We build gear units for robot welding positioners and need a servo motor with a pinion to drive them.
It goes on our assembly line and into our spare-parts catalogue, packed with whatever is needed to fit it.

1. Output: 3 N m continuous, 9 N m peak, 4,000 rpm both ways, about 1,250 W. Our three-phase drive gives 400 V and at most 11 A peak.
2. Mounting: our gear unit has a 95 H7 bore and four M6 bolts on a 120 mm circle, at 45 degrees to the motor's sides. The bore is clear to 57 mm deep.
3. Teeth: 14, normal module 0.8, 20 degree pressure angle, 15 degree left-hand helix, profile shift +0.3. Our wheel lies 58 to 75 mm in front of the mounting face.
4. Room behind the mounting face: 150 mm long, flexible leads not counted, and 130 mm square. Our machine encloses the rear.
5. Mass: 5.64 kg at most, for fitting by hand.
6. With power off, the shaft must hold 5 N m. Release is from 24 V DC, which may sag by a tenth, at 1 A at most.
7. Our controller excites the position sensor with 7 V at 10 kHz, reads one sine and one cosine cycle per turn, and counts turns. It also needs a warning of hot windings. No plug may fit a wrong socket.
8. Stray welding voltage of up to 100 V must not pass through the mounting face or bolts. Our gear unit insulates its own bore and wheel.
9. Gear oil at 80 °C wets the pinion end. None may enter the motor.
10. Bearing life: 20,000 h at continuous torque and full speed.
11. Volume 3,000 a year. Cost aim: €450 each, with the fitting parts.

---

**What the small pinion does to the shaft**

Fourteen teeth of module 0.8 at 15 degrees give a pitch diameter of 11.6 mm. At 9 N m the tangential force is 9 / 0.0058 = 1,552 N. With the separating force the shaft is pushed sideways by about 1,660 N, and the helix adds 1,552 × tan 15° = 416 N along it. That thrust reverses whenever the torque does. The load acts 66.5 mm in front of the mounting face, so the front bearing belongs as far forward as the gear unit's bore allows.

**Filling the nose**

The teeth must sit nearly 60 mm ahead of the flange, so the motor needs a long nose anyway. The question is what goes in it. The brake is 31 mm long. Put behind the motor, it would take the rear from 134 to 165 mm, and the limit is 150. The stator could go in the nose instead, with the brake behind it at the same total length. But the windings make about 45 W at rated current (2.8² A² × 0.0225 × 102 m / 0.396 mm²), against 20 W for the brake coil, and the nose is shut inside a warm gear unit. So the brake goes in the nose and the stator behind the flange.

The flange is square, 113 mm across, with its bolts in the corners. A round one that reaches as far out past the bolts would be 135 mm across and break the 130 mm limit.

**Torque from an 82 mm stator**

The air gap is 0.5 mm, between a 46 mm bore and a 45 mm rotor. Over a 63 mm stack, 9 N m needs a shear of 9 / (2π × 0.02275² × 0.063) = 44 kPa, and 3 N m needs 15 kPa. Neodymium surface magnets and a coil on each tooth are suited to that. Twelve teeth and ten poles keep the end windings short. At 4,000 rpm the stator's iron sees 333 Hz, so its core is 0.35 mm sheet, and the rotor's core is cut from the same gauge. That is 540,000 laminations of each kind a year, which pays for progressive dies.

The stack is shrunk into an aluminium frame, 0.038 to 0.155 mm tight when cold. Aluminium outgrows steel by about 0.0009 mm per kelvin on 82 mm, so the loosest fit is gone after 42 K. A 4 mm pin in a notch of the stack then takes the torque.

**A separate pinion**

Teeth cut on the shaft itself would end against the 18 mm seal track, where a hob can't run out. The pinion is therefore its own piece in 16MnCr5, hobbed and case-hardened, with a 10.03 mm shank pressed 28 mm into the shaft. The shank can't be thicker than the tooth root. At the mouth of the fit the side force bends it by 1,660 × 10.8 / 99 = 181 MPa at peak torque, and the thrust, 5.8 mm off the axis, adds some 15 MPa. With 45 MPa of torsion that is equal to about 211 MPa. We estimate that it bears 265 MPa there, which leaves about a quarter in hand.

**Locking the front bearing both ways**

The bearings stand 135 mm apart and the load overhangs by 28.5 mm. The front one takes 1,660 × 163.5 / 135 = 2,010 N at peak and 670 N at rated torque. A 6204, rated at about 12.7 kN, lasts (12.7 / 0.67)³ million turns, or 28,000 h at 4,000 rpm. Thrust at rated torque, with the rear spring's push, is at worst 139 + 60 = 199 N. That is 0.30 of 670 N, just under the 0.32 or so at which it would shorten the life of a C3 bearing. A 6004 on the same shaft, at about 9.4 kN, gives some 11,500 h and fails the brief.

The reversing 416 N would beat any small wave washer. So the 6204 sits between shoulders and circlips, and a picked shim removes the end play of its outer ring. The rear 6202 floats against a 60 N wave washer. The end shield is cast steel, so its seat grows with the bearing ring.

**A brake that fails shut**

Six springs of 58 N press a phenolic friction disc between two steel plates. With two faces, a mean radius of 27 mm and friction of 0.32, it holds 2 × 0.32 × 348 × 0.027 = 6.0 N m. The disc slides on a toothed hub. Three spacers set the gap at 0.2 mm; they are faced to length and sorted.

The gap can't be reset in service. We estimate 425 ampere-turns from a hot coil at 21.6 V. Release takes about 245 when new and 415 when the gap has worn to 0.37 mm, which ends the brake's life.

**Castings and the cost aim**

Milled from solid, the front housing would start as a 113 × 113 × 57 mm block, 728 cm³ for a piece of about 150 cm³. The cost aim rules that out. Front housing and frame are gravity die cast in A356, and the rear housing, with its thinner walls, is die-cast in A380. Only seats, faces, holes and the flange's corners are machined, and seats that must run true are cut in one chucking or from a surface turned in it. Iron would add about 250 cm³ × 4.5 g/cm³ = 1.1 kg for the first two alone and put the motor over its mass limit.

The brake plates are laser-cut and ground. Bearings, resolver, seals and magnets are bought.

**Oil and welding current**

A double-lip fluororubber seal runs on the hardened 18 mm track, where 4,000 rpm gives 3.8 m/s and the lip gets hotter than the oil. O-rings seal the shield and both ends of the frame, and a 100 × 2 ring, packed loose, goes in the flange's face.

Loose film gaskets, bolt sleeves and glass-epoxy washers insulate the flange. The pilot stays bare metal, so that path depends on the gear unit's own lining.

**Feedback and leads**

A single-speed resolver matches the controller's signals and needs no electronics in the motor. Its case turns in its seat until the offset is right, then three clamps hold it. Three thermistor beads, one on each phase, trip at 130 °C.

The brake's leads run back through a notch in the stator. Together with the phase, earth and thermistor wires they leave in one sleeve, tied to a bracket that takes a pull. The four plugs differ in size, contacts and keys.

**Assembly against the magnets**

1. The brake is built aside and screwed into the nose.
2. The finished rotor stands pinion up, and the nose is lowered until disc and hub mesh.
3. The end shield follows. A sleeve through the seal's bore presses its bearing on by the inner ring, then circlip and seal go in.
4. The work is turned over and the rear bearing pressed on.
5. The frame slides over the rotor on guide rods, with the rotor held between centres so that the magnets can't pull it aside.
6. Rear housing, leads and resolver come last.

The resolver can be changed from outside. The brake can't be reached without taking the motor apart.

**Check against the brief**

- Torque, speed, power: to be tested. Peak current is estimated at 9.5 A rms against 11. Its crest is 13.4 A, so the buyer must say whether the drive's 11 A is rms.
- Mounting: met; pilot 94.98 mm, bolts on 120 mm, shaft's end 56.5 mm deep where the bore is clear to 57.
- Teeth: met; they span 56.5 to 76.5 mm, and still cover the wheel with both gaskets fitted.
- Room: met; 134 mm to the lead bracket, 134.5 with both gaskets, and 118 mm square over the gasket.
- Mass: about 5.05 kg estimated against 5.64; to be weighed.
- Holding: by calculation 6.0 N m new and 5.8 worn, against 5. The springs' load tolerance must still be worked in. Friction is to be tested; 5 N m needs 0.28 once worn.
- Release: 0.83 A, within 1 A. Opening at 21.6 V is to be tested, and isn't shown at full wear, where the estimate leaves only 2%. The coil must be made stronger within 1 A, or the wear limit lowered.
- Position signal, heat warning, plugs: met; one cycle per turn from 7 V at 10 kHz, a bead on each phase, no two plugs alike.
- Insulation: to be tested on the gear unit.
- Oil: to be tested. The flange's O-ring seals against one film, and the films' other faces rely on clamping alone.
- Bearing life: 28,000 h of rolling fatigue against 20,000. The grease's life beside 80 °C oil must be worked out from its maker's data; the grease is to be tested.
- Cost: not costed; quotes must be set against the €450 before release. Castings, standard bearings, laser-cut plates and a simple resolver serve it.
- Running noise: the pinion's flanks are left as hardened, so it is to be tested.

design.py (build123d, millimetres) builds the pieces and their assembly, and ends with product, the parts list, where each made piece names the folder of its shop programs. Part 1 of 2:

FILE: design.py
"""Robot servo motor with helical pinion, holding brake and resolver, and its insulating kit.

Every piece of the motor is drawn about the shaft's axis, z: 0 is the flange's face, the pinion points to -z, y is up.
"""

import math
from functools import cache

from build123d import *


# ---- Common to the castings
DRAFT = 1
CORE_DRAFT = 1.5
STOCK, GRAVITY_STOCK = 0.8, 1.2  # on the machined faces of a die or wax casting, and of a gravity casting
CAST_R, GRAVITY_R = 0.6, 1.5  # least inside radius, likewise
LEAD_IN = 0.5
M4_CLEAR, M4_CORE = 4.5, 3.3
M3_CLEAR, M3_CORE = 3.4, 2.5

# ---- Front housing: nose and flange
FLANGE_W = 113
FLANGE_CORNER_D = 135  # turned with the bores; the second chucking grips here
FLANGE_T = 10
FLANGE_EDGE_R = 2
BOLT_CIRCLE = 120
BOLT_HOLE, BOLT_MOUTH = 8, 9  # an M6 bolt in its insulating sleeve, 7.2 when shrunk; countersunk in the face
PILOT_D = 94.98  # 95 h7, for the gearbox's bore; it is bare, so a lining that insulates it belongs to the gear unit
PILOT_L, PILOT_EDGE, NOSE_BLEND_R = 2.5, 0.3, 0.8
FACE_GROOVE_ID, FACE_GROOVE_OD, FACE_GROOVE_DEPTH = 102, 107.5, 1.5  # stretches O-ring 100 x 2 by 2%, so that it stays in, and squeezes it by 24%
NOSE_D, NOSE_EDGE = 92, 0.8
NOSE_Z = -47
NOSE_WALL_T = 6
RIB_W, RIB_R = 9, 36  # six ribs take the shield's and the brake's screws
BRAKE_SEAT_D = 82

# ---- Stator frame and rear housing
BODY_D = 92  # at the joint line
SEAM_Z = 61
REAR_Z = 106
PAD_X, PAD_W, PAD_EDGE_R = 47, 53, 1.5
TIE_R, TIE_ANGLE = 48, 28
EAR_T = 3
NOTCH_R = 4
REAR_EDGE_R = 0.5
SPIGOT_D, SPIGOT_L, SPIGOT_PLAY = 85, 2.8, 0.1  # the stator's shrink fit takes up part of the play
RECESS_L = 3
JOINT_CORD, JOINT_GLAND_D, JOINT_GLAND_L, GLAND_EDGE = 1, 86.5, 1.5, 0.3  # squeezes O-ring 85 x 1 by 20%
STATOR_STOP_D = 80.4
PIN_D, PIN_L, PIN_HOLE, PIN_AT, PIN_Z = 4, 6, 3.98, 39.5, 22  # clocks the stator, and holds it when heat eases the shrink fit
REAR_BORE, REAR_WALL_T = 83.8, 4
REAR_BOSS_D, REAR_BOSS_Z, REAR_HOLE_D = 43, 91, 24
SEAT_D, SEAT_Z = 50, 110  # the resolver's boss
CLAMP_R, CLAMP_LOBE_D = 26.8, 11
CLAMP_ANGLES = (30, 150, 270)
EXIT_X, EXIT_Y, EXIT_D = -29.5, -14, 10  # the lead's hole
EXIT_WEB_T, EXIT_RECESS_D = 1.5, 16  # the wall is thinned to the grommet's groove
EARTH_R, EARTH_ANGLE, EARTH_BOSS_D, EARTH_Z = 31, 120, 9, 97
BRACKET_ANGLE, BRACKET_SCREW_AT, BRACKET_LOBE_D = -37, 13, 9  # the lead bracket's boss, from the lead's hole

# ---- End shield
SHIELD_D, SHIELD_RIM_T = 87, 2.5
SHIELD_SEAT_D, SHIELD_GAP = 84, 0.8  # it seats on the nose's metal, with an open gap round the seat
SHIELD_RIM_Z = NOSE_Z - SHIELD_GAP - SHIELD_RIM_T
SHIELD_FACE_Z = -54.5
CROWN_ROOT_D, CROWN_TOP_D = 76, 65
SCALLOP_R, SCALLOP_AT, SCALLOP_SLOPE = 20, 52.5, 25
POCKET_ID, POCKET_OD, POCKET_ANGLE, POCKET_DEPTH, POCKET_CORNER_R, POCKET_DRAFT = 37, 59, 88, 4, 3, 10
SHIELD_SCREW_R = 39
SHIELD_SCREW_ANGLES = (60, 180, 300)
SHIELD_SPIGOT_D, SHIELD_PLAY, SHIELD_BOSS_D, SHIELD_BOSS_Z = 56, 0.04, 55, -26.8
SHIELD_CORD, SHIELD_GLAND_D, SHIELD_GLAND_L = 1.5, 58.3, 2.1  # squeezes O-ring 56 x 1.5 by 22%, inside the screws
SEAL_D, SEAL_OD, SEAL_W, SEAL_STOP_D = 18, 28, 6, 27.2  # shaft seal 18 x 28 x 6
SEAL_RECESS_D, SEAL_RECESS_L = 32, 0.4
SEAL_Z = SHIELD_FACE_Z + SEAL_RECESS_L
BEARING_STOP_D = 41.4

# ---- Bearings and what locates them
FRONT_BEARING = (20, 47, 14, 28.6)  # 6204: bore, outside, width, inner ring
REAR_BEARING = (15, 35, 11, 21.4)  # 6202
FRONT_BEARING_Z = -45
FRONT_SHOULDER_Z = FRONT_BEARING_Z + FRONT_BEARING[2]
FRONT_BEARING_MIDDLE_Z = FRONT_BEARING_Z + FRONT_BEARING[2] / 2
REAR_BEARING_Z = 91.5
BORE_CLIP_T, BORE_CLIP_GROOVE, BORE_CLIP_SLOT = 1.75, 49.5, 1.85  # DIN 472, 47
# The helix thrust reverses with the torque; shims, picked in steps of 0.05, leave the outer ring no end play between shoulder and circlip.
SHIM_BORE, SHIM_D, SHIM_T = 37, 46.8, 0.3  # DIN 988, 37 x 47, whose outside runs under size
BORE_CLIP_Z = FRONT_SHOULDER_Z + SHIM_T
BORE_GROOVE_ZS = (BORE_CLIP_Z + BORE_CLIP_T - BORE_CLIP_SLOT, BORE_CLIP_Z + BORE_CLIP_T)
SHAFT_CLIP_T, SHAFT_CLIP_GROOVE, SHAFT_CLIP_SLOT = 1.2, 19, 1.3  # groove to DIN 471, 20
SHAFT_CLIP_H = 2.6  # an inverted ring, its lugs inside: spread over the seat it is 25.2 across, and passes the seal's stop
FRONT_BEARING_PLAY, FRONT_BORE_BAND = 0.01, [-0.01, 0.007]  # H6: the gear's force stands still on the outer ring, which shoulder, shim and circlip hold
WAVE_OD, WAVE_ID, WAVE_T, WAVE_H = 34.6, 29, 0.4, 1.7  # 3.8 high when free, 60 N as fitted
WAVE_Z = REAR_BEARING_Z + REAR_BEARING[2]

# ---- Pinion
PINION_MODULE, PINION_TEETH, PINION_SHIFT, PINION_HELIX = 0.8, 14, 0.3, -15
PINION_L = 20
PINION_TIP_D = PINION_MODULE * (PINION_TEETH / math.cos(math.radians(PINION_HELIX)) + 2 + 2 * PINION_SHIFT)
PINION_CENTRE_D = 4
# At 9 N m the teeth take 1660 N, which bends the shank by 180 MPa at the mouth of the fit; case-hardened, it bears 265 there for good.
SHANK_D, SHANK_L, SHANK_PRESS, SHANK_FILLET_R = 10, 28, 0.03, 0.8  # as thick as the teeth's root, no relief; h5 in H5
SHANK_CENTRE_D = 3
SHANK_SWELL = SHANK_PRESS * SHANK_D / FRONT_BEARING[0]  # the shank runs on under the whole bearing, and widens its seat evenly
FRONT_SEAT_D = FRONT_BEARING[0] + 0.017 - SHANK_SWELL  # k5 to m5 once the pinion is in, for a bearing of clearance C3

# ---- Stator: 12 teeth, one coil on each, star-connected
SHEET_T, SHEETS = 0.35, 180
STACK_L = SHEET_T * SHEETS
STACK_Z = 16
STACK_END_Z = STACK_Z + STACK_L
STATOR_D, STATOR_SHRINK, STATOR_BORE = 82, 0.09, 46
STATOR_BAND = [-0.03, 0.065]  # on the outside; in the frame's H6 bore the smallest stack is still tight
TEETH, TOOTH_W, TIP_AT, YOKE_AT, SLOT_MOUTH, SLOT_CORNER_R = 12, 6.4, 24.4, 35.5, 2.5, 0.5
TOOTH_PITCH = 360 / TEETH
STATOR_TURN = 15
CHANNEL_W, CHANNEL_AT, CHANNEL_CORNER_R = 4.2, 38.3, 0.5  # four notches in the back: one takes the brake's leads, one the pin
PIN_ANGLE = STATOR_TURN + 270
PEG_D, PEG_HOLE, PEG_L, PEG_R = 2, 2.1, 2, 36.5
PEG_ANGLES = (30, 150, 210, 330)
# Liners stand proud of the stack and lap the tooth tips, and a wedge shuts each slot: 2.5 of creepage or more from wire to iron.
LINER_T, LINER_PROUD, WEDGE_T, LINER_PLAY = 0.25, 2.5, 0.5, 0.05
LINER_L = STACK_L + 2 * LINER_PROUD
COIL_FROM, COIL_TO, COIL_GAP, COIL_CORNER_R = 25.2, 35, 1.1, 1.5  # two gaps make the winding needle's lane
COIL_WINDOW_W = TOOTH_W + 2 * (LINER_T + LINER_PLAY)
INSULATOR_D, INSULATOR_H, INSULATOR_WALL = 76.4, 9, 1.2
SADDLE_H = LINER_PROUD + 1.2  # the wire bends above the liners' ends
GUARD_AT, GUARD_W, RING_AT = TIP_AT - LINER_PLAY - INSULATOR_WALL, 9.6, YOKE_AT + LINER_PLAY
THERMISTOR_SIZE, THERMISTOR_TEETH, THERMISTOR_R = (4, 3, 1.5), (3, 5, 7), 29.5  # one bead on each phase

# ---- Rotor: 10 poles of surface magnets, 0.5 air gap
POLES, MAGNET_ROWS, MAGNET_ANGLE = 10, 3, 30
MAGNET_L = STACK_L / MAGNET_ROWS
CORE_D, MAGNET_OD, ROTOR_D, GLUE = 38.5, 44.4, 45, 0.05
CORE_BORE, CORE_HOLE_D, CORE_HOLE_R = 25.12, 2.5, 16.2
CORE_RIB_W, CORE_RIB_H = 1.8, 0.6
KEY_W, KEY_PLAY, KEY_TOP_R, KEYWAY_R, KEYWAY_CORNER_R = 4, 0.1, 11, 10.7, 0.5
BALANCE_D, BALANCE_T = 44, 5

# ---- Shaft
SHAFT_NOSE_Z = -56.5
CLIP_LAND = 1.5
WAIST_D = 25.6  # least shoulder for a 6204
HUB_BORE, HUB_PRESS = 26, 0.04  # both ground, h6 in H6
COLLAR_D, COLLAR_Z = 30, 7.5
CORE_SEAT_D, CORE_SEAT_END_Z, RING_PRESS = 25, 85, 0.05  # the reamed brass rings stay tight when hot
REAR_SHOULDER_D, STUB_SHOULDER_D = 20, 13
STUB_D, STUB_Z, STUB_END_Z = 10, 109, 119.5
THREAD_D, THREAD_PITCH, THREAD_RELIEF_D, THREAD_RELIEF_L, SHAFT_END_Z = 8, 1, 6.4, 2, 130
RELIEF_W, RELIEF_DEPTH, SHAFT_EDGE = 1.5, 0.25, 0.4
SHAFT_CENTRE_D = 3  # with the pinion's centre hole it carries the rotor in the assembly fixture

# ---- Brake: six springs of 58 N on two faces at radius 27, friction 0.32, hold 6 N m
# The coil gives 425 ampere-turns hot at 21.6 V; release takes 245, and 415 when the gap has worn to 0.37.
BRAKE_Z, BRAKE_L, BRAKE_BORE, BRAKE_PLAY = -28, 19, 29, 0.06
BRAKE_RECESS_D, BRAKE_RECESS_L = 57, 1.5
POLE_Z = BRAKE_Z + BRAKE_L
BRAKE_COIL_ID, BRAKE_COIL_OD, BRAKE_COIL_L = 44, 62, 13.5
BRAKE_SCREW_ANGLES = (0, 120, 240)
SPACER_ANGLES = (60, 180, 300)
SPRING_ANGLES = (30, 90, 150, 210, 270, 330)
SPRING_D, SPRING_WIRE, SPRING_L, SPRING_FREE, SPRING_COILS, SPRING_POCKET_D = 6, 1, 14, 19, 7, 6.5
AIR_GAP = 0.2  # spacer less armature and disc; spacers are sorted in steps of 0.02 and picked to suit, by feeler gauge on the bench
PLATE_D, PLATE_T, END_PLATE_BORE = 81, 3.8, 45
DISC_D, DISC_T = 64, 4
ARMATURE_Z = POLE_Z + AIR_GAP
DISC_Z = ARMATURE_Z + PLATE_T
END_PLATE_Z = DISC_Z + DISC_T
SPACER_D, SPACER_L, SPACER_NOTCH_W, SCREW_NOTCH_W = 6, END_PLATE_Z - POLE_Z, 6.4, 8.5
HUB_MODULE, HUB_TEETH, HUB_L, DISC_BACKLASH = 1.5, 26, 11.5, 0.2
HUB_TIP_D, DISC_BORE = HUB_MODULE * (HUB_TEETH + 2), HUB_MODULE * (HUB_TEETH - 1.6)
HUB_LEAD_IN, DISC_LEAD_IN = 1.2, 1  # on the ends of the teeth; the spacers let a loose disc stray by 2 at most
HUB_Z = COLLAR_Z - HUB_L  # set back from the armature, which it must neither rub nor attract as the lining wears
LEAD_ANGLE, LEAD_SLOT_W, LEAD_SLOT_DEPTH, LEAD_NOTCH_R = 195, 5, 5, 37.5

# ---- Resolver and leads
RESOLVER_D, RESOLVER_END_Z = 43, 130
RESOLVER_FLANGE_D, RESOLVER_FLANGE_T, RESOLVER_RECESS_L = 46, 2, 1.5
RESOLVER_Z = SEAT_Z - RESOLVER_RECESS_L
RESOLVER_BORE, RESOLVER_ROTOR_D, RESOLVER_ROTOR_L = 22.6, 22, 13
RESOLVER_LABEL_Z, RESOLVER_LABEL_L, RESOLVER_LABEL_FROM, RESOLVER_LABEL_ANGLE = 116.5, 10, 103, 130
CLAMP_D, CLAMP_T, CLAMP_HEEL = 10, 3, 2
CLAMP_Z = RESOLVER_Z + RESOLVER_FLANGE_T
GROMMET_D, GROMMET_BORE, GROMMET_LIP = 14, 7, 2
SLEEVE_D, SLEEVE_BORE, SLEEVE_Z, SLEEVE_END_Z = 7.5, 5.5, 100, 142
CABLE_TIE_ZS, BAND_Z, BAND_CORD = (123, 130), 140, 2.5
# Both ties squeeze the sleeve shut on the wires and strap it into the notches of a bracket, which takes a pull on the leads.
CABLE_TIE_W, CABLE_TIE_T, TIED_D = 2.5, 1, 6.5
BRACKET_T, BRACKET_BEND_R, FOOT_W, TONGUE_W, TONGUE_NECK_W, TONGUE_NOTCH_L = 1.5, 1.5, 9, 6, 3.5, 3
TONGUE_AT, TONGUE_END_Z = 3.6, 134  # its face, from the middle of the sleeve
# No plug fits another's socket: they differ in size, contacts and key.
PLUG_RING_L, PLUG_TAIL_L = 6, 7
POWER_PLUG_D, POWER_PLUG_L, POWER_CONTACTS = 19, 27, (4, 1.6, 3.6)  # number, diameter and radius of the pins
SIGNAL_PLUG_D, SIGNAL_PLUG_L, SIGNAL_CONTACTS = 15, 24, (6, 1, 2.2)
POWER_KEYS, SIGNAL_KEYS = (45,), (90, 210)
BRAKE_PLUG_SIZE, THERMISTOR_PLUG_SIZE = (7, 5, 9), (9, 4, 9)

# ---- Label and kit
LABEL_T, LABEL_Z, LABEL_L, LABEL_ANGLE = 0.1, 14, 21, 38
GASKET_W, GASKET_CORNER_D, GASKET_BORE, GASKET_HOLE, GASKET_T = 118, 139, 95.5, 6.6, 0.25
KIT_RING_BORE, KIT_RING_CORD = 100, 2
BOLT_SLEEVE_L, BOLT_SLEEVE_W, BOLT_SLEEVE_H, BOLT_SLEEVE_WALL = 11, 11, 4, 0.5
# The washer's bore takes the end of the sleeve, which stands 1 above the flange. The bolts and their steel washers belong to the gear unit;
# 5 kN presses the glass-epoxy with 80 MPa, or 180 under a bare head, all of it over metal; it bears 350.
WASHER_BORE, WASHER_D, WASHER_T = BOLT_HOLE, 18, 2
HEAT_LABEL, HEAT_BACKING, VOLTAGE_LABEL, FILM_T = (32, 54), (34, 66), (21, 18), 0.2


def tan(degrees):
    return math.tan(math.radians(degrees))


def polar(radius, degrees, z=0):
    return Vector(radius * math.cos(math.radians(degrees)), radius * math.sin(math.radians(degrees)), z)


def spots(radius, angles, z=0):
    """Places on a circle, each turned so that its x points outward."""
    return [Location(polar(radius, a, z), (0, 0, a)) for a in angles]


TIE_ANGLES = (TIE_ANGLE, 180 - TIE_ANGLE, 180 + TIE_ANGLE, 360 - TIE_ANGLE)
BOLT_ANGLES = (45, 135, 225, 315)
TOOTH_ANGLES = [k * TOOTH_PITCH for k in range(TEETH)]
POLE_ANGLES = [k * 360 / POLES for k in range(POLES)]
BOTTOM = (Align.CENTER, Align.CENTER, Align.MIN)
TOP = (Align.CENTER, Align.CENTER, Align.MAX)


def section(*points):
    """Half section of a round piece, from (diameter, z) points."""
    return Plane.XZ * Face(Wire.make_polygon([(d / 2, z) for d, z in points]))


def ring_section(bore, outside, z0, z1, edge=0):
    """Half section of a ring, its four edges broken."""
    if not edge:
        return section((bore, z0), (outside, z0), (outside, z1), (bore, z1))
    return section((bore, z0 + edge), (bore + 2 * edge, z0), (outside - 2 * edge, z0), (outside, z0 + edge),
                   (outside, z1 - edge), (outside - 2 * edge, z1), (bore + 2 * edge, z1), (bore, z1 - edge))


def tapped_section(d, core, thread, depth):
    """Half section of a blind tapped hole that goes down from z = 0, with the drill's point."""
    return section((0, 0), (d, 0), (d, -thread), (core, -thread), (core, -depth), (0, -depth - core / 2 * tan(20)))


def rims(part, z, diameter):
    """The round edges of that diameter at that height."""
    return [e for e in part.edges().filter_by(GeomType.CIRCLE) if abs(e.arc_center.Z - z) < 0.01 and abs(2 * e.radius - diameter) < 0.2]


def gear_face(module, teeth, shift=0, helix=0, thicker=0, addendum=1, dedendum=1.25):
    """Cross section of an involute gear of 20 degrees, with a tooth on +x."""
    slant = math.cos(math.radians(helix))
    pitch, pressure = module * teeth / slant / 2, math.atan(tan(20) / slant)
    base, tip, root = pitch * math.cos(pressure), pitch + module * (addendum + shift), pitch - module * (dedendum - shift)

    def half_tooth(r):
        roll = math.acos(min(base / r, 1))
        return math.degrees((math.pi / 2 + 2 * shift * tan(20)) / teeth + thicker / pitch / 2 + math.tan(pressure) - pressure - math.tan(roll) + roll)

    radii, edges = (root, (root + tip) / 2, tip), []
    for k in range(teeth):
        mid = k * 360 / teeth
        up, down = ([polar(r, mid + side * half_tooth(r)) for r in radii] for side in (-1, 1))
        gap = (down[0], polar(root, mid + 180 / teeth), polar(root, mid + 360 / teeth - half_tooth(root)))
        edges += [Edge.make_three_point_arc(*arc) for arc in (up, (up[2], polar(tip, mid), down[2]), down[::-1], gap)]
    return Face(Wire(edges))


def sector(inner, outer, angle):
    """Part of a ring, even about +x."""
    a, b = ([polar(d / 2, k * angle / 2) for k in (-1, 0, 1)] for d in (inner, outer))
    return Face(Wire([Edge.make_three_point_arc(*b), Edge.make_line(b[2], a[2]), Edge.make_three_point_arc(*a[::-1]), Edge.make_line(a[0], b[0])]))


def flange_outline(width, corner_d, inset=0):
    with BuildSketch() as outline:
        Rectangle(width - 2 * inset, width - 2 * inset)
        Circle(corner_d / 2 - inset, mode=Mode.INTERSECT)
        fillet(outline.vertices(), 2 * FLANGE_EDGE_R - inset)
    return outline.sketch


def body_outline(z):
    """The round body with its two pads at z; it narrows toward the rear by the draft."""
    grow = (SEAM_Z - z) * tan(DRAFT)
    with BuildSketch() as outline:
        Circle(BODY_D / 2 + grow)
        RectangleRounded(2 * (PAD_X + grow), PAD_W + 2 * grow, PAD_EDGE_R + grow)
        fillet([v for v in outline.vertices() if abs(v.X) < PAD_X - 2 * PAD_EDGE_R], 2 * PAD_EDGE_R - grow)
    return Pos(0, 0, z) * outline.sketch


def recess(mouth_z, way, bore=SPIGOT_D, length=RECESS_L, gland_d=JOINT_GLAND_D, gland_l=JOINT_GLAND_L):
    """Outline of the recess for a spigot, from its mouth inward: lead-in, the O-ring's gland, the seat."""
    return [(d, mouth_z + way * depth) for d, depth in ((gland_d + 2 * GLAND_EDGE, 0), (gland_d, GLAND_EDGE), (gland_d, gland_l), (bore, gland_l), (bore, length))]


# ======== Housings: first each casting, then the piece that is machined from it

NOSE_END_D = NOSE_D + 2 * (NOSE_Z + PILOT_L) * tan(DRAFT)


@cache
def front_housing_casting():
    stock = GRAVITY_STOCK
    floor_z, back_z = NOSE_Z + NOSE_WALL_T, FLANGE_T + stock
    floor_d, hole_d = BRAKE_SEAT_D - 2 * stock - 2 * (back_z - floor_z) * tan(DRAFT), SHIELD_SPIGOT_D - 3 * stock
    with BuildPart() as casting:
        loft([Pos(0, 0, z) * flange_outline(FLANGE_W, FLANGE_CORNER_D + 2 * stock, z * tan(CORE_DRAFT)) for z in (-stock, back_z)], ruled=True)
        fillet(casting.faces().sort_by(Axis.Z)[-1].edges(), FLANGE_EDGE_R)
        revolve(section((0, -stock), (PILOT_D + 2 * stock, -stock), (PILOT_D + 1.5 * stock, -PILOT_L - stock), (NOSE_D, -PILOT_L - stock),
                        (NOSE_END_D, NOSE_Z - stock), (0, NOSE_Z - stock)))
        revolve(section((0, back_z), (BRAKE_SEAT_D - 2 * stock, back_z), (floor_d, floor_z + GRAVITY_R), (floor_d - 2 * GRAVITY_R, floor_z), (hole_d + stock, floor_z),
                        (hole_d, NOSE_Z - stock), (0, NOSE_Z - stock)), mode=Mode.SUBTRACT)
        fillet(rims(casting, -stock, PILOT_D + 2 * stock) + rims(casting, -PILOT_L - stock, NOSE_D), CAST_R)
        with BuildSketch(Plane.XY.offset(floor_z)):
            with Locations(*spots(RIB_R - 1, SHIELD_SCREW_ANGLES + BRAKE_SCREW_ANGLES)):
                Circle(RIB_W / 2)
                Rectangle(RIB_W - 2, RIB_W, align=(Align.MIN, Align.CENTER))
        extrude(amount=BRAKE_Z + stock - floor_z, taper=2 * DRAFT)
        roots = casting.edges().filter_by_position(Axis.Z, floor_z - 0.01, floor_z + 0.01)
        fillet([e for e in roots if SHIELD_SPIGOT_D / 2 < math.hypot(e.center().X, e.center().Y) < floor_d / 2 - GRAVITY_R - 0.2], GRAVITY_R)
    return casting.part


FRONT_FACE = [(NOSE_D, -PILOT_L), (PILOT_D - 2 * PILOT_EDGE, -PILOT_L), (PILOT_D, PILOT_EDGE - PILOT_L), (PILOT_D, 0), (FLANGE_CORNER_D + 4, 0)]
FRONT_BORE = [*recess(FLANGE_T, -1), (BRAKE_SEAT_D, FLANGE_T - RECESS_L), (BRAKE_SEAT_D, BRAKE_Z)]
NOSE_CHAMFER = [(NOSE_END_D - 2 * NOSE_EDGE, NOSE_Z), (NOSE_END_D + NOSE_EDGE, NOSE_Z + 1.5 * NOSE_EDGE)]
NOSE_BORE = recess(NOSE_Z, 1, SHIELD_SPIGOT_D, NOSE_WALL_T + GRAVITY_R, SHIELD_GLAND_D, SHIELD_GLAND_L)
TIE_HOLE, SHIELD_HOLE, BRAKE_HOLE = (7.2, 8.2), (10, 12), (7.5, 9.5)  # thread and drilled depth of the M4 holes


def make_front_housing():
    with BuildPart() as housing:
        add(front_housing_casting())
        revolve(section(*FRONT_FACE, (FLANGE_CORNER_D + 4, -2 * PILOT_L), (NOSE_D, -2 * PILOT_L)), mode=Mode.SUBTRACT)
        fillet(rims(housing, -PILOT_L, NOSE_D), NOSE_BLEND_R)
        with BuildSketch(Plane.XZ) as turned:  # the nose's end, the flange's corners and its back
            with Locations((0, NOSE_Z)):
                Rectangle(FLANGE_CORNER_D / 2, FLANGE_T - NOSE_Z, align=Align.MIN)
            fillet(turned.vertices().group_by(Axis.Y)[-1].sort_by(Axis.X)[-1], FLANGE_EDGE_R)
        revolve(mode=Mode.INTERSECT)
        revolve(section((0, FLANGE_T), *FRONT_BORE, (SHIELD_SPIGOT_D, BRAKE_Z), *NOSE_BORE[::-1], (0, NOSE_Z)), mode=Mode.SUBTRACT)
        revolve(ring_section(FACE_GROOVE_ID, FACE_GROOVE_OD, 0, FACE_GROOVE_DEPTH), mode=Mode.SUBTRACT)
        revolve(section(*NOSE_CHAMFER, (NOSE_CHAMFER[1][0], NOSE_Z)), mode=Mode.SUBTRACT)
        with Locations(*[p * Rot(180, 0, 0) for p in spots(BOLT_CIRCLE / 2, BOLT_ANGLES)]):
            CounterSinkHole(BOLT_HOLE / 2, BOLT_MOUTH / 2, FLANGE_T, counter_sink_angle=90)
        for places, depths in ((spots(TIE_R, TIE_ANGLES, FLANGE_T), TIE_HOLE), (spots(RIB_R, BRAKE_SCREW_ANGLES, BRAKE_Z), BRAKE_HOLE),
                               ([p * Rot(180, 0, 0) for p in spots(SHIELD_SCREW_R, SHIELD_SCREW_ANGLES, NOSE_Z)], SHIELD_HOLE)):
            with Locations(*places):
                add(Solid.revolve(tapped_section(4, M4_CORE, *depths), 360, Axis.Z), mode=Mode.SUBTRACT)
    return housing.part


FRAME_FRONT_Z, FRAME_REAR_Z = FLANGE_T - SPIGOT_L, SEAM_Z + SPIGOT_L


@cache
def stator_frame_casting():
    stock = GRAVITY_STOCK
    z0, z1, bore = FRAME_FRONT_Z - stock, FRAME_REAR_Z + stock, STATOR_D - 2 * stock
    with BuildPart() as casting:
        loft([body_outline(FLANGE_T - stock), body_outline(SEAM_Z + stock)], ruled=True)
        revolve(section((0, z0), (SPIGOT_D + 2 * stock, z0), (SPIGOT_D + 2.5 * stock, FLANGE_T - stock), (SPIGOT_D + 2.5 * stock, SEAM_Z + stock), (SPIGOT_D + 2 * stock, z1), (0, z1)))
        fillet(rims(casting, FLANGE_T - stock, SPIGOT_D + 2.5 * stock) + rims(casting, SEAM_Z + stock, SPIGOT_D + 2.5 * stock), GRAVITY_R)
        revolve(section((0, z0), (bore - 2 * (z1 - z0) * tan(DRAFT), z0), (bore, z1), (0, z1)), mode=Mode.SUBTRACT)
    return casting.part


def spigot(end_z, shoulder_z):
    """Outline of a spigot of the frame, from its end to the outside of its shoulder."""
    d, way = SPIGOT_D - SPIGOT_PLAY, math.copysign(1, shoulder_z - end_z)
    return [(d - 0.6, end_z), (d, end_z + way * 0.3), (d, shoulder_z), (FLANGE_W, shoulder_z)]


PIN = Location(Plane(polar(PIN_AT, PIN_ANGLE, PIN_Z), z_dir=polar(1, PIN_ANGLE)))
FRAME_BORE = [(STATOR_D + 0.6, FRAME_REAR_Z), (STATOR_D, FRAME_REAR_Z - 0.3), (STATOR_D, STACK_Z), (STATOR_STOP_D, STACK_Z), (STATOR_STOP_D, FRAME_FRONT_Z)]


def make_stator_frame():
    with BuildPart() as frame:
        add(stator_frame_casting())
        revolve(section(*FRAME_BORE, *spigot(FRAME_FRONT_Z, FLANGE_T), *spigot(FRAME_REAR_Z, SEAM_Z)[::-1]), mode=Mode.INTERSECT)
        with Locations(*spots(TIE_R, TIE_ANGLES)):
            Hole(M4_CLEAR / 2)
        with Locations(PIN):
            Cylinder(PIN_HOLE / 2, 2 * PIN_L, align=BOTTOM, mode=Mode.SUBTRACT)
    return frame.part


REAR_FLOOR_Z = REAR_Z - REAR_WALL_T
EXIT = Vector(EXIT_X, EXIT_Y, 0)
BRACKET_SCREW = EXIT + polar(BRACKET_SCREW_AT, BRACKET_ANGLE, SEAT_Z)


@cache
def rear_housing_casting():
    z0, tie = SEAM_Z - STOCK, polar(TIE_R, TIE_ANGLE)
    seat_d, stop_z = REAR_BEARING[1] - STOCK, WAVE_Z + WAVE_H - STOCK / 2
    with BuildPart() as casting:
        loft([body_outline(z0), body_outline(REAR_Z)], ruled=True)
        fillet(casting.faces().sort_by(Axis.Z)[-1].edges(), REAR_EDGE_R)
        with BuildSketch(Plane.XY.offset(SEAM_Z + EAR_T)):  # notches for the screw heads
            with GridLocations(2 * (tie.X + 2 * NOTCH_R), 2 * (tie.Y + 2 * NOTCH_R), 2, 2):
                RectangleRounded(6 * NOTCH_R, 6 * NOTCH_R, NOTCH_R)
        extrude(amount=REAR_Z - SEAM_Z, taper=-DRAFT, mode=Mode.SUBTRACT)
        with BuildSketch(Plane.XY.offset(REAR_Z)):  # the resolver's boss, with lobes for its clamps and the lead bracket
            Circle(SEAT_D / 2 + 0.4)
        extrude(amount=SEAT_Z + STOCK - REAR_Z, taper=5 * DRAFT)
        with BuildSketch(Plane.XY.offset(REAR_Z)):
            with Locations(*spots(CLAMP_R, CLAMP_ANGLES)):
                Circle(CLAMP_LOBE_D / 2 + 0.4)
            with Locations((BRACKET_SCREW.X, BRACKET_SCREW.Y)):
                Circle(BRACKET_LOBE_D / 2 + 0.4)
        extrude(amount=SEAT_Z + STOCK - REAR_Z, taper=5 * DRAFT)
        fillet([e for e in casting.edges().filter_by_position(Axis.Z, REAR_Z - 0.01, REAR_Z + 0.01) if Vector(e.center().X, e.center().Y).length < CLAMP_R + CLAMP_LOBE_D], CAST_R)
        floor_d = REAR_BORE - 2 * (REAR_FLOOR_Z - SEAM_Z) * tan(CORE_DRAFT)
        revolve(section((0, z0), (REAR_BORE, z0), (floor_d, REAR_FLOOR_Z - 1), (floor_d - 2, REAR_FLOOR_Z), (REAR_BOSS_D + 4, REAR_FLOOR_Z), (REAR_BOSS_D + 1, REAR_FLOOR_Z - 1.5),
                        (REAR_BOSS_D, REAR_BOSS_Z - STOCK), (seat_d, REAR_BOSS_Z - STOCK), (seat_d - 1.2, stop_z), (REAR_HOLE_D + 0.6, stop_z), (REAR_HOLE_D, RESOLVER_Z + STOCK / 2),
                        (RESOLVER_FLANGE_D - 2 * STOCK, RESOLVER_Z + STOCK / 2), (RESOLVER_FLANGE_D - STOCK, SEAT_Z + STOCK), (0, SEAT_Z + STOCK)), mode=Mode.SUBTRACT)
        with Locations(polar(EARTH_R, EARTH_ANGLE, EARTH_Z)):
            Cone(EARTH_BOSS_D / 2, EARTH_BOSS_D / 2 + 0.5, REAR_FLOOR_Z - EARTH_Z, align=BOTTOM)
        fillet(rims(casting, REAR_FLOOR_Z, EARTH_BOSS_D + 1) + rims(casting, stop_z, seat_d - 1.2), CAST_R)
    return casting.part


REAR_SEAT = [(REAR_BEARING[1] + 2 * LEAD_IN, REAR_BOSS_Z), (REAR_BEARING[1] + 0.02, REAR_BOSS_Z + LEAD_IN), (REAR_BEARING[1] + 0.02, WAVE_Z + WAVE_H), (REAR_HOLE_D - 1, WAVE_Z + WAVE_H)]
RESOLVER_SEAT = [(RESOLVER_FLANGE_D + 0.64, SEAT_Z), (RESOLVER_FLANGE_D + 0.04, SEAT_Z - 0.3), (RESOLVER_FLANGE_D + 0.04, RESOLVER_Z), (REAR_HOLE_D - 1, RESOLVER_Z)]
CLAMP_HOLE, EARTH_HOLE = (5.5, 6.4), (5.5, 6.7)  # thread and drilled depth, M3 and M4


def make_rear_housing():
    with BuildPart() as housing:
        add(rear_housing_casting())
        split(bisect_by=Plane.XY.offset(SEAM_Z), keep=Keep.TOP)
        split(bisect_by=Plane.XY.offset(SEAT_Z), keep=Keep.BOTTOM)
        revolve(section((0, SEAM_Z), *recess(SEAM_Z, 1), (REAR_BOSS_D + 2, SEAM_Z + RECESS_L), (REAR_BOSS_D + 2, REAR_BOSS_Z), *REAR_SEAT, *RESOLVER_SEAT[::-1], (0, SEAT_Z)), mode=Mode.SUBTRACT)
        with Locations(*spots(TIE_R, TIE_ANGLES, SEAM_Z + EAR_T)):
            Hole(M4_CLEAR / 2, EAR_T)
        with Locations((EXIT_X, EXIT_Y, REAR_Z)):
            Hole(EXIT_D / 2, REAR_WALL_T)
        with Locations((EXIT_X, EXIT_Y, REAR_Z - EXIT_WEB_T)):
            Cylinder(EXIT_RECESS_D / 2, REAR_WALL_T, align=TOP, mode=Mode.SUBTRACT)
        with Locations(*spots(CLAMP_R, CLAMP_ANGLES, SEAT_Z), Location(BRACKET_SCREW)):
            add(Solid.revolve(tapped_section(3, M3_CORE, *CLAMP_HOLE), 360, Axis.Z), mode=Mode.SUBTRACT)
        with Locations(Location(polar(EARTH_R, EARTH_ANGLE, EARTH_Z), (180, 0, 0))):
            add(Solid.revolve(tapped_section(4, M4_CORE, *EARTH_HOLE), 360, Axis.Z), mode=Mode.SUBTRACT)
    return housing.part


SHIELD_SPIGOT_END_Z = NOSE_Z + NOSE_WALL_T
SEAL_STOP_Z = SEAL_Z + SEAL_W


@cache
def shield_pocket():
    with BuildPart() as pocket:
        for depth in (-0.5, POCKET_DEPTH):
            lean = depth * tan(POCKET_DRAFT)
            with BuildSketch(Plane.XY.offset(SHIELD_FACE_Z + depth)) as outline:
                add(sector(POCKET_ID + 2 * lean, POCKET_OD - 2 * lean, POCKET_ANGLE - 5 * lean))
                fillet(outline.vertices(), POCKET_CORNER_R)
        loft(ruled=True)
        fillet(pocket.faces().sort_by(Axis.Z)[-1].edges(), 1.2)
    return pocket.part


@cache
def end_shield_casting():
    back_z, end_z, seat_d = NOSE_Z + STOCK, SHIELD_BOSS_Z + STOCK, FRONT_BEARING[1] - STOCK
    with BuildPart() as casting:
        revolve(section((0, SHIELD_RIM_Z), (CROWN_ROOT_D, SHIELD_RIM_Z), (CROWN_TOP_D, SHIELD_FACE_Z), (0, SHIELD_FACE_Z)))
        with Locations(*spots(SCALLOP_AT, SHIELD_SCREW_ANGLES, SHIELD_RIM_Z)):
            Cone(SCALLOP_R + 5 * tan(SCALLOP_SLOPE), SCALLOP_R, 5, align=TOP, mode=Mode.SUBTRACT)
        revolve(section((0, SHIELD_RIM_Z), (SHIELD_D + STOCK, SHIELD_RIM_Z), (SHIELD_D + 2 * STOCK, back_z), (SHIELD_SPIGOT_D + 2 * STOCK, back_z), (SHIELD_SPIGOT_D + STOCK, SHIELD_SPIGOT_END_Z),
                        (SHIELD_BOSS_D + STOCK, end_z), (0, end_z)))
        with Locations(*spots(0, BRAKE_SCREW_ANGLES)):
            add(shield_pocket(), mode=Mode.SUBTRACT)
        revolve(section((0, end_z), (seat_d, end_z), (seat_d - 1.4, FRONT_BEARING_Z + STOCK / 2), (BEARING_STOP_D, FRONT_BEARING_Z + STOCK / 2), (BEARING_STOP_D - 3, SEAL_STOP_Z + 0.8),
                        (0, SEAL_STOP_Z + 0.8)), mode=Mode.SUBTRACT)
        fillet(rims(casting, back_z, SHIELD_SPIGOT_D + 2 * STOCK) + rims(casting, SEAL_STOP_Z + 0.8, BEARING_STOP_D - 3), CAST_R)
    return casting.part


SHIELD_OUTSIDE = [(SHIELD_BOSS_D - 1, SHIELD_BOSS_Z), (SHIELD_BOSS_D, SHIELD_BOSS_Z - LEAD_IN), (SHIELD_BOSS_D, SHIELD_SPIGOT_END_Z + 1), (SHIELD_SPIGOT_D - SHIELD_PLAY, SHIELD_SPIGOT_END_Z),
                  (SHIELD_SPIGOT_D - SHIELD_PLAY, NOSE_Z), (SHIELD_SEAT_D, NOSE_Z), (SHIELD_SEAT_D, NOSE_Z - SHIELD_GAP), (SHIELD_D, NOSE_Z - SHIELD_GAP), (SHIELD_D, SHIELD_RIM_Z - 1)]
SHIELD_BEARING_SEAT = [(FRONT_BEARING[1] + 2 * LEAD_IN, SHIELD_BOSS_Z), (FRONT_BEARING[1] + FRONT_BEARING_PLAY, SHIELD_BOSS_Z - LEAD_IN), (FRONT_BEARING[1] + FRONT_BEARING_PLAY, FRONT_BEARING_Z),
                       (SEAL_STOP_D, FRONT_BEARING_Z), (SEAL_STOP_D, SEAL_STOP_Z)]
SHIELD_SEAL_SEAT = [(SEAL_RECESS_D + SEAL_RECESS_L, SHIELD_FACE_Z), (SEAL_RECESS_D - SEAL_RECESS_L, SEAL_Z), (SEAL_OD + 0.6, SEAL_Z), (SEAL_OD, SEAL_Z + 0.8), (SEAL_OD, SEAL_STOP_Z)]


def make_end_shield():
    with BuildPart() as shield:
        add(end_shield_casting())
        revolve(section(*SHIELD_OUTSIDE, (SHIELD_D, SHIELD_FACE_Z - 1), (SHIELD_SEAL_SEAT[0][0], SHIELD_FACE_Z - 1), *SHIELD_SEAL_SEAT, *SHIELD_BEARING_SEAT[::-1]), mode=Mode.INTERSECT)
        revolve(ring_section(FRONT_BEARING[1] - 1, BORE_CLIP_GROOVE, *BORE_GROOVE_ZS), mode=Mode.SUBTRACT)
        with Locations(*spots(SHIELD_SCREW_R, SHIELD_SCREW_ANGLES)):
            Hole(M4_CLEAR / 2)
    return shield.part


# ======== Shaft and rotor

def shaft_steps():
    """The shaft from front to rear: (diameter, z where it starts, z where it ends)."""
    ends = [(SEAL_D, FRONT_BEARING_Z - SHAFT_CLIP_SLOT - CLIP_LAND), (FRONT_SEAT_D, FRONT_SHOULDER_Z), (WAIST_D, HUB_Z - 1), (HUB_BORE + HUB_PRESS, COLLAR_Z),
            (COLLAR_D, STACK_Z - BALANCE_T), (CORE_SEAT_D + RING_PRESS, CORE_SEAT_END_Z), (REAR_SHOULDER_D, REAR_BEARING_Z), (REAR_BEARING[0] + 0.01, WAVE_Z + 1),
            (STUB_SHOULDER_D, STUB_Z), (STUB_D - 0.02, STUB_END_Z), (THREAD_D, SHAFT_END_Z)]
    return [(d, z0, z1) for (d, z1), z0 in zip(ends, [SHAFT_NOSE_Z] + [z for _, z in ends])]


def shaft_outline(steps):
    """(diameter, z) points along the steps; each step up has a lead-in, and a low step is all lead-in."""
    points = []
    for (before, *_), (d, z0, z1), (after, *_) in zip([(0,), *steps], steps, [*steps[1:], (0,)]):
        rise, fall = (SHAFT_EDGE if d - other > 4 * SHAFT_EDGE else (d - other) / 2 for other in (before, after))
        points += [(d - 2 * rise, z0), (d, z0 + rise)] if rise > 0 else [(d, z0)]
        points += [(d, z1 - fall), (d - 2 * fall, z1)] if fall > 0 else [(d, z1)]
    return [p for p, q in zip(points, [(0, 0), *points]) if math.dist(p, q) > 1e-6]


def shaft_grooves():
    """(diameter, z0, z1) of the circlip's groove, the reliefs at ground shoulders and the thread's relief."""
    under = 2 * RELIEF_DEPTH
    return [(SHAFT_CLIP_GROOVE, FRONT_BEARING_Z - SHAFT_CLIP_SLOT, FRONT_BEARING_Z), (FRONT_BEARING[0] - under, FRONT_SHOULDER_Z - RELIEF_W, FRONT_SHOULDER_Z),
            (HUB_BORE - under, COLLAR_Z - RELIEF_W, COLLAR_Z), (CORE_SEAT_D - under, STACK_Z - BALANCE_T, STACK_Z - BALANCE_T + RELIEF_W),
            (REAR_BEARING[0] - under, REAR_BEARING_Z, REAR_BEARING_Z + RELIEF_W), (STUB_D - under, STUB_Z, STUB_Z + RELIEF_W), (THREAD_RELIEF_D, STUB_END_Z, STUB_END_Z + THREAD_RELIEF_L)]


SHANK_HOLE_L = SHANK_L + 2


def make_shaft():
    with BuildPart() as shaft:
        revolve(section((0, SHAFT_NOSE_Z + SHANK_HOLE_L), (SHANK_D, SHAFT_NOSE_Z + SHANK_HOLE_L), (SHANK_D, SHAFT_NOSE_Z + SHANK_FILLET_R), (SHANK_D + 2 * SHANK_FILLET_R, SHAFT_NOSE_Z),
                        *shaft_outline(shaft_steps()), (SHAFT_CENTRE_D, SHAFT_END_Z), (0, SHAFT_END_Z - SHAFT_CENTRE_D / 2 / tan(30))))
        for d, z0, z1 in shaft_grooves():
            revolve(ring_section(d, COLLAR_D + 1, z0, z1), mode=Mode.SUBTRACT)
        with BuildSketch(Plane.YZ.offset(KEYWAY_R)):  # keyway for the tabs of the laminations, open at the rear
            with Locations((0, (STACK_Z + CORE_SEAT_END_Z) / 2)):
                SlotCenterToCenter(CORE_SEAT_END_Z - STACK_Z, KEY_W, rotation=90)
        extrude(amount=KEY_W, mode=Mode.SUBTRACT)
        fillet([e for e in shaft.edges().filter_by_position(Axis.X, KEYWAY_R - 0.01, KEYWAY_R + 0.01) if e.center().Z < CORE_SEAT_END_Z - 1 and e.bounding_box().size.X < 0.01], KEYWAY_CORNER_R)
    return shaft.part


def pinion_outline(shank_d):
    """The turned blank; z = 0 is the shoulder that seats on the shaft's end."""
    return [(PINION_TIP_D - 1.2, -PINION_L), (PINION_TIP_D, 0.6 - PINION_L), (PINION_TIP_D, 0), (shank_d, 0), (shank_d, SHANK_L - 1), (shank_d - 1, SHANK_L)]


def make_pinion():
    length = PINION_L + SHANK_FILLET_R  # the gaps run out through the fillet
    twist = math.degrees(2 * length * math.sin(math.radians(PINION_HELIX)) / (PINION_MODULE * PINION_TEETH))
    shank_d = SHANK_D + SHANK_PRESS
    with BuildPart() as pinion:
        add(Solid.extrude_linear_with_rotation(Pos(0, 0, -PINION_L) * gear_face(PINION_MODULE, PINION_TEETH, PINION_SHIFT, PINION_HELIX), (0, 0, 0), (0, 0, length), twist))
        revolve(section((PINION_TIP_D - 1.4, -PINION_L - 0.1), (PINION_TIP_D + 1, 1.1 - PINION_L), (PINION_TIP_D + 1, -PINION_L - 0.1)), mode=Mode.SUBTRACT)
        with BuildSketch(Plane.XZ) as shoulder:
            with Locations((shank_d / 2, 0)):
                Rectangle(SHANK_D, SHANK_D, align=Align.MIN)
            fillet(shoulder.vertices().group_by(Axis.Y)[0].sort_by(Axis.X)[0], SHANK_FILLET_R)
        revolve(mode=Mode.SUBTRACT)
        revolve(section((0, SHANK_FILLET_R), (shank_d, SHANK_FILLET_R), *pinion_outline(shank_d)[4:], (SHANK_CENTRE_D, SHANK_L), (0, SHANK_L - SHANK_CENTRE_D / 2)))
        revolve(section((0, -PINION_L), (PINION_CENTRE_D, -PINION_L), (0, PINION_CENTRE_D / 2 - PINION_L)), mode=Mode.SUBTRACT)
    return pinion.part


def rotor_outline():
    with BuildSketch() as outline:
        Circle(CORE_D / 2)
        with Locations(*spots(CORE_D / 2, [a + 180 / POLES for a in POLE_ANGLES])):  # ribs that space the magnets
            RectangleRounded(2 * CORE_RIB_H, CORE_RIB_W, 0.2)
        Circle(CORE_BORE / 2, mode=Mode.SUBTRACT)
        with Locations((KEY_TOP_R + KEY_W / 4, 0)):  # the tab that drives the shaft
            RectangleRounded(KEY_W / 2, KEY_W - KEY_PLAY, 0.2)
        with Locations(*spots(CORE_HOLE_R, POLE_ANGLES)):
            Circle(CORE_HOLE_D / 2, mode=Mode.SUBTRACT)
    return outline.sketch


def make_rotor_lamination():
    with BuildPart() as lamination:
        extrude(rotor_outline(), SHEET_T)
    return lamination.part


def make_magnet():
    with BuildPart() as magnet:
        extrude(sector(CORE_D + 2 * GLUE, MAGNET_OD, MAGNET_ANGLE), MAGNET_L, dir=(0, 0, 1))
    return magnet.part


def make_magnet_band():
    with BuildPart() as band:
        revolve(ring_section(MAGNET_OD, ROTOR_D, 0, STACK_L))
    return band.part


def make_balance_ring():
    with BuildPart() as ring:
        revolve(ring_section(CORE_SEAT_D, BALANCE_D, 0, BALANCE_T, LEAD_IN))
    return ring.part


# ======== Stator

def beside_tooth(along, across):
    """A point of the slot that lies on +x, measured along and across the tooth on its +y side."""
    return Vector(along, -across).rotate(Axis.Z, TOOTH_PITCH / 2)


def slot_middle(along):
    """Where two faces meet that lie square to the slot's two teeth."""
    return Vector(along / math.cos(math.radians(TOOTH_PITCH / 2)), 0)


def slot_side(inset):
    """One side of that slot, inset from the iron: from its mouth along the tooth's tip and flank to the middle of the yoke."""
    tip, back = (beside_tooth(along, TOOTH_W / 2 + inset) for along in (TIP_AT + inset, YOKE_AT - inset))
    mouth = Vector(tip.X + (tip.Y - SLOT_MOUTH / 2) * tan(TOOTH_PITCH / 2), SLOT_MOUTH / 2)
    return [mouth, tip, back, slot_middle(YOKE_AT - inset)]


def both_sides(points):
    return [*points, *[Vector(p.X, -p.Y) for p in points[::-1] if p.Y > 1e-6]]


def slot_outline():
    with BuildSketch() as slot:
        Polygon(*both_sides([Vector(STATOR_BORE / 2 - 1, SLOT_MOUTH / 2), *slot_side(0)])[::-1], align=None)
        fillet([v for v in slot.vertices() if abs(v.Y) > SLOT_MOUTH], SLOT_CORNER_R)
    return slot.sketch


def stator_outline():
    with BuildSketch() as outline:
        Circle((STATOR_D + STATOR_SHRINK) / 2)
        Circle(STATOR_BORE / 2, mode=Mode.SUBTRACT)
        with PolarLocations(0, TEETH, TOOTH_PITCH / 2):
            add(slot_outline(), mode=Mode.SUBTRACT)
        with PolarLocations(CHANNEL_AT + CHANNEL_W / 2, 4):
            RectangleRounded(CHANNEL_W, CHANNEL_W, CHANNEL_CORNER_R, mode=Mode.SUBTRACT)
        with Locations(*spots(PEG_R, PEG_ANGLES)):
            Circle(PEG_HOLE / 2, mode=Mode.SUBTRACT)
    return outline.sketch


def make_stator_lamination():
    with BuildPart() as lamination:
        extrude(stator_outline(), SHEET_T)
    return lamination.part


def make_slot_liner():
    outer, inner = (both_sides(slot_side(inset)) for inset in (0, LINER_T))
    with BuildPart() as liner:
        with BuildSketch() as profile:
            Polygon(*outer[::-1], *inner, align=None)
            for corners, radius in ((inner, SLOT_CORNER_R - LINER_T), (outer, SLOT_CORNER_R)):
                fillet([v for v in profile.vertices() if any((Vector(v) - p).length < 1e-6 for p in corners[1:-1])], radius)
        extrude(amount=LINER_L)
    return liner.part

def make_slot_wedge():
    """A creased strip that lies on both lips of the liner, under the coils."""
    under, over = (both_sides([beside_tooth(along, COIL_WINDOW_W / 2), slot_middle(along)]) for along in (TIP_AT + LINER_T, TIP_AT + LINER_T + WEDGE_T))
    with BuildPart() as wedge:
        with BuildSketch() as profile:
            Polygon(*under, *over[::-1], align=None)
            fillet([v for v in profile.vertices() if abs(v.Y) > 1e-6], 0.4 * WEDGE_T)
        extrude(amount=LINER_L)
    return wedge.part


def make_coil_insulator():
    """End cap of the stack; its underside lies on z = 0."""
    with BuildPart() as insulator:
        with BuildSketch():
            Circle(INSULATOR_D / 2)
        extrude(amount=INSULATOR_H, taper=DRAFT)
        with BuildSketch():
            RegularPolygon(RING_AT, TEETH, major_radius=False, rotation=TOOTH_PITCH / 2)
        extrude(amount=INSULATOR_H, taper=-DRAFT, mode=Mode.SUBTRACT)
        for angle in TOOTH_ANGLES:  # the saddle that the wire is wound over, between two liners
            with BuildSketch(Plane(polar(GUARD_AT + INSULATOR_WALL / 2, angle), polar(1, angle + 90), polar(1, angle))) as saddle:
                Rectangle(TOOTH_W - 2 * LINER_PLAY, SADDLE_H, align=(Align.CENTER, Align.MIN))
                fillet(saddle.vertices().group_by(Axis.Y)[-1], SADDLE_H - LINER_PROUD)
            extrude(amount=RING_AT - GUARD_AT)
        with BuildSketch():  # guards that keep the wire off the rotor
            with Locations(*spots(GUARD_AT + INSULATOR_WALL / 2, TOOTH_ANGLES)):
                Rectangle(INSULATOR_WALL, GUARD_W)
        extrude(amount=INSULATOR_H - 2, taper=DRAFT)
        with Locations(*spots(PEG_R, PEG_ANGLES)):
            Cylinder(PEG_D / 2, PEG_L, align=TOP)
    return insulator.part


def coil_build(radius):
    """Thickness of the winding at that distance along its tooth."""
    return radius * tan(TOOTH_PITCH / 2) - COIL_GAP - COIL_WINDOW_W / 2


COIL_WINDOW_L = STACK_L + 2 * SADDLE_H


def make_stator_coil():
    with BuildPart() as coil:
        for radius in (COIL_FROM, COIL_TO):
            build = coil_build(radius)
            with BuildSketch(Plane.YZ.offset(radius)):
                RectangleRounded(COIL_WINDOW_W + 2 * build, COIL_WINDOW_L + 2 * build, COIL_CORNER_R + build)
        loft(ruled=True)
        with BuildSketch(Plane.YZ):
            RectangleRounded(COIL_WINDOW_W, COIL_WINDOW_L, COIL_CORNER_R)
        extrude(amount=STATOR_D / 2, mode=Mode.SUBTRACT)
    return coil.part


def make_thermistor():
    with BuildPart() as thermistor:
        Box(*THERMISTOR_SIZE, align=BOTTOM)
        fillet(thermistor.edges().filter_by(Axis.Z), 0.8)
    return thermistor.part


# ======== Brake

SPRING_POCKET_L = SPRING_L - AIR_GAP
SPACER_HOLE = (6, 8)  # thread and drilled depth


def make_brake_body():
    with BuildPart() as body:
        revolve(ring_section(BRAKE_BORE, BRAKE_SEAT_D - BRAKE_PLAY, 0, BRAKE_L, LEAD_IN))
        Cylinder(BRAKE_RECESS_D / 2, BRAKE_RECESS_L, align=BOTTOM, mode=Mode.SUBTRACT)
        revolve(ring_section(BRAKE_COIL_ID, BRAKE_COIL_OD, BRAKE_L - BRAKE_COIL_L, BRAKE_L), mode=Mode.SUBTRACT)
        with Locations(*spots(RIB_R, BRAKE_SCREW_ANGLES, BRAKE_L)):
            Hole(M4_CLEAR / 2)
        with Locations(*spots(RIB_R, SPRING_ANGLES, BRAKE_L)):
            Hole(SPRING_POCKET_D / 2, SPRING_POCKET_L)
        with Locations(*spots(RIB_R, SPACER_ANGLES, BRAKE_L)):
            add(Solid.revolve(tapped_section(3, M3_CORE, *SPACER_HOLE), 360, Axis.Z), mode=Mode.SUBTRACT)
        with Locations(*spots(RIB_R, [LEAD_ANGLE], BRAKE_L)):  # way out for the coil's leads
            Box(BRAKE_SEAT_D - BRAKE_COIL_OD, LEAD_SLOT_W, LEAD_SLOT_DEPTH, align=TOP, mode=Mode.SUBTRACT)
    return body.part


def make_brake_coil():
    with BuildPart() as coil:
        revolve(ring_section(BRAKE_COIL_ID + 0.2, BRAKE_COIL_OD - 0.2, 0, BRAKE_COIL_L - 0.5, LEAD_IN))
    return coil.part


def plate_outline(bore, notches):
    """A round brake plate with notches in its rim, each (angle, width, radius of its bottom)."""
    with BuildSketch() as outline:
        Circle(PLATE_D / 2)
        Circle(bore / 2, mode=Mode.SUBTRACT)
        for angle, width, bottom in notches:
            with Locations(*spots(bottom + 10, [angle])):
                SlotOverall(20, width, mode=Mode.SUBTRACT) if width > LEAD_SLOT_W else RectangleRounded(20, width, 1, mode=Mode.SUBTRACT)
    return outline.sketch


PLATE_NOTCHES = [(LEAD_ANGLE, LEAD_SLOT_W, LEAD_NOTCH_R), *[(a, SCREW_NOTCH_W, RIB_R - SCREW_NOTCH_W / 2) for a in BRAKE_SCREW_ANGLES]]


def armature_outline():
    return plate_outline(BRAKE_BORE, PLATE_NOTCHES + [(a, SPACER_NOTCH_W, RIB_R - SPACER_NOTCH_W / 2) for a in SPACER_ANGLES])


def end_plate_outline():
    with BuildSketch() as outline:
        add(plate_outline(END_PLATE_BORE, PLATE_NOTCHES))
        with Locations(*spots(RIB_R, SPACER_ANGLES)):
            Circle(M3_CLEAR / 2, mode=Mode.SUBTRACT)
    return outline.sketch


def make_brake_armature():
    with BuildPart() as armature:
        extrude(armature_outline(), PLATE_T)
    return armature.part


def make_brake_end_plate():
    with BuildPart() as plate:
        extrude(end_plate_outline(), PLATE_T)
    return plate.part


def disc_outline():
    with BuildSketch() as outline:
        Circle(DISC_D / 2)
        add(gear_face(HUB_MODULE, HUB_TEETH, thicker=DISC_BACKLASH, addendum=1.2, dedendum=0.8), mode=Mode.SUBTRACT)
    return outline.sketch


def make_friction_disc():
    with BuildPart() as disc:
        extrude(disc_outline(), DISC_T)
        for z, inward in ((0, 1), (DISC_T, -1)):  # lead-in, whichever way up it lies
            revolve(section((0, z), (DISC_BORE + 2 * DISC_LEAD_IN, z), (DISC_BORE - DISC_LEAD_IN, z + 1.5 * inward * DISC_LEAD_IN), (0, z + 1.5 * inward * DISC_LEAD_IN)), mode=Mode.SUBTRACT)
    return disc.part


def make_brake_hub():
    with BuildPart() as hub:
        extrude(gear_face(HUB_MODULE, HUB_TEETH), HUB_L)
        revolve(ring_section(HUB_BORE, HUB_TIP_D + 0.2, 0, HUB_L, LEAD_IN), mode=Mode.INTERSECT)
        revolve(section((HUB_TIP_D - 2 * HUB_LEAD_IN, 0), (HUB_TIP_D + 2, 0), (HUB_TIP_D + 2, HUB_LEAD_IN + 1)), mode=Mode.SUBTRACT)
    return hub.part


def make_brake_spacer():
    with BuildPart() as spacer:
        revolve(ring_section(M3_CLEAR, SPACER_D, 0, SPACER_L))
        chamfer(rims(spacer, 0, SPACER_D) + rims(spacer, SPACER_L, SPACER_D), 0.3)
    return spacer.part


def make_brake_spring():
    with BuildPart() as spring:
        revolve(ring_section(SPRING_D - 2 * SPRING_WIRE, SPRING_D, 0, SPRING_L))
    return spring.part


# ======== Lead bracket

BEND_AT = TONGUE_AT + BRACKET_T + BRACKET_BEND_R  # where the foot ends and the bend begins
TONGUE_FROM = BRACKET_T + BRACKET_BEND_R


def foot_outline():
    with BuildSketch() as outline:
        with Locations((BEND_AT, 0)):
            Rectangle(BRACKET_SCREW_AT - BEND_AT, FOOT_W, align=(Align.MIN, Align.CENTER))
        with Locations((BRACKET_SCREW_AT, 0)):
            Circle(FOOT_W / 2)
            Circle(M3_CLEAR / 2, mode=Mode.SUBTRACT)
    return outline.sketch


def tongue_outline():
    """x is the height above the foot's underside; each tie lies in a pair of notches."""
    end = TONGUE_END_Z - SEAT_Z
    with BuildSketch() as outline:
        Polygon(*both_sides([Vector(TONGUE_FROM, FOOT_W / 2), Vector(TONGUE_FROM + 2, FOOT_W / 2), Vector(TONGUE_FROM + 5, TONGUE_W / 2), Vector(end, TONGUE_W / 2)])[::-1], align=None)
        fillet(outline.vertices().group_by(Axis.X)[-1], 1)
        with Locations(*[(z - SEAT_Z, side * (TONGUE_NECK_W + TONGUE_W) / 2) for z in CABLE_TIE_ZS for side in (-1, 1)]):
            RectangleRounded(TONGUE_NOTCH_L, TONGUE_W, 0.2, mode=Mode.SUBTRACT)
    return outline.sketch


def make_lead_bracket():
    """The sleeve runs along z, and the foot's underside lies on z = 0."""
    with BuildPart() as bracket:
        extrude(foot_outline(), BRACKET_T)
        with BuildSketch(Plane.XY.offset(TONGUE_FROM)):
            with Locations((TONGUE_AT + BRACKET_T / 2, 0)):
                Rectangle(BRACKET_T, FOOT_W)
        revolve(axis=Axis((BEND_AT, 0, TONGUE_FROM), (0, -1, 0)), revolution_arc=90)
        extrude(Plane((TONGUE_AT, 0, 0), (0, 0, 1), (1, 0, 0)) * tongue_outline(), BRACKET_T, dir=(1, 0, 0))
    return bracket.part


# ======== Bought parts

def make_cap_screw(d, length):
    head, key = {3: (5.5, 2.5), 4: (7, 3)}[d]  # ISO 4762
    with BuildPart() as screw:
        revolve(section((0, -length), (0.78 * d, -length), (d, 0.12 * d - length), (d, 0), (head, 0), (head, 0.9 * d), (head - 0.2 * d, d), (0, d)))
        with BuildSketch(Plane.XY.offset(d)):
            RegularPolygon(key / 2, 6, major_radius=False)
        extrude(amount=-0.55 * d, mode=Mode.SUBTRACT)
    return screw.part


def make_resolver_nut():
    flats, height = 13, 6.8  # ISO 4032, fine pitch
    with BuildPart() as nut:
        with BuildSketch():
            RegularPolygon(flats / 2, 6, major_radius=False)
        extrude(amount=height)
        revolve(section((THREAD_D, 0), (flats, 0), (flats + 3, 1.2), (flats + 3, height - 1.2), (flats, height), (THREAD_D, height)), mode=Mode.INTERSECT)
    return nut.part


def make_stator_pin():
    with BuildPart() as pin:
        Cylinder(PIN_D / 2, PIN_L, align=BOTTOM)
        chamfer(pin.edges().filter_by(GeomType.CIRCLE), 0.4)
    return pin.part


def make_inner_ring(bore, outside, width, split_d):
    with BuildPart() as ring:
        revolve(ring_section(bore, split_d, 0, width))
        with Locations((0, 0, width / 2)):  # raceway
            Torus((bore + outside) / 4, 0.145 * (outside - bore) + 0.03, mode=Mode.SUBTRACT)
    return ring.part


def make_outer_ring(bore, outside, width, split_d):
    with BuildPart() as ring:
        revolve(ring_section(split_d + 0.6, outside, 0, width))
        chamfer(rims(ring, 0, outside) + rims(ring, width, outside), 0.3)
        with Locations((0, 0, width / 2)):
            Torus((bore + outside) / 4, 0.145 * (outside - bore))
    return ring.part
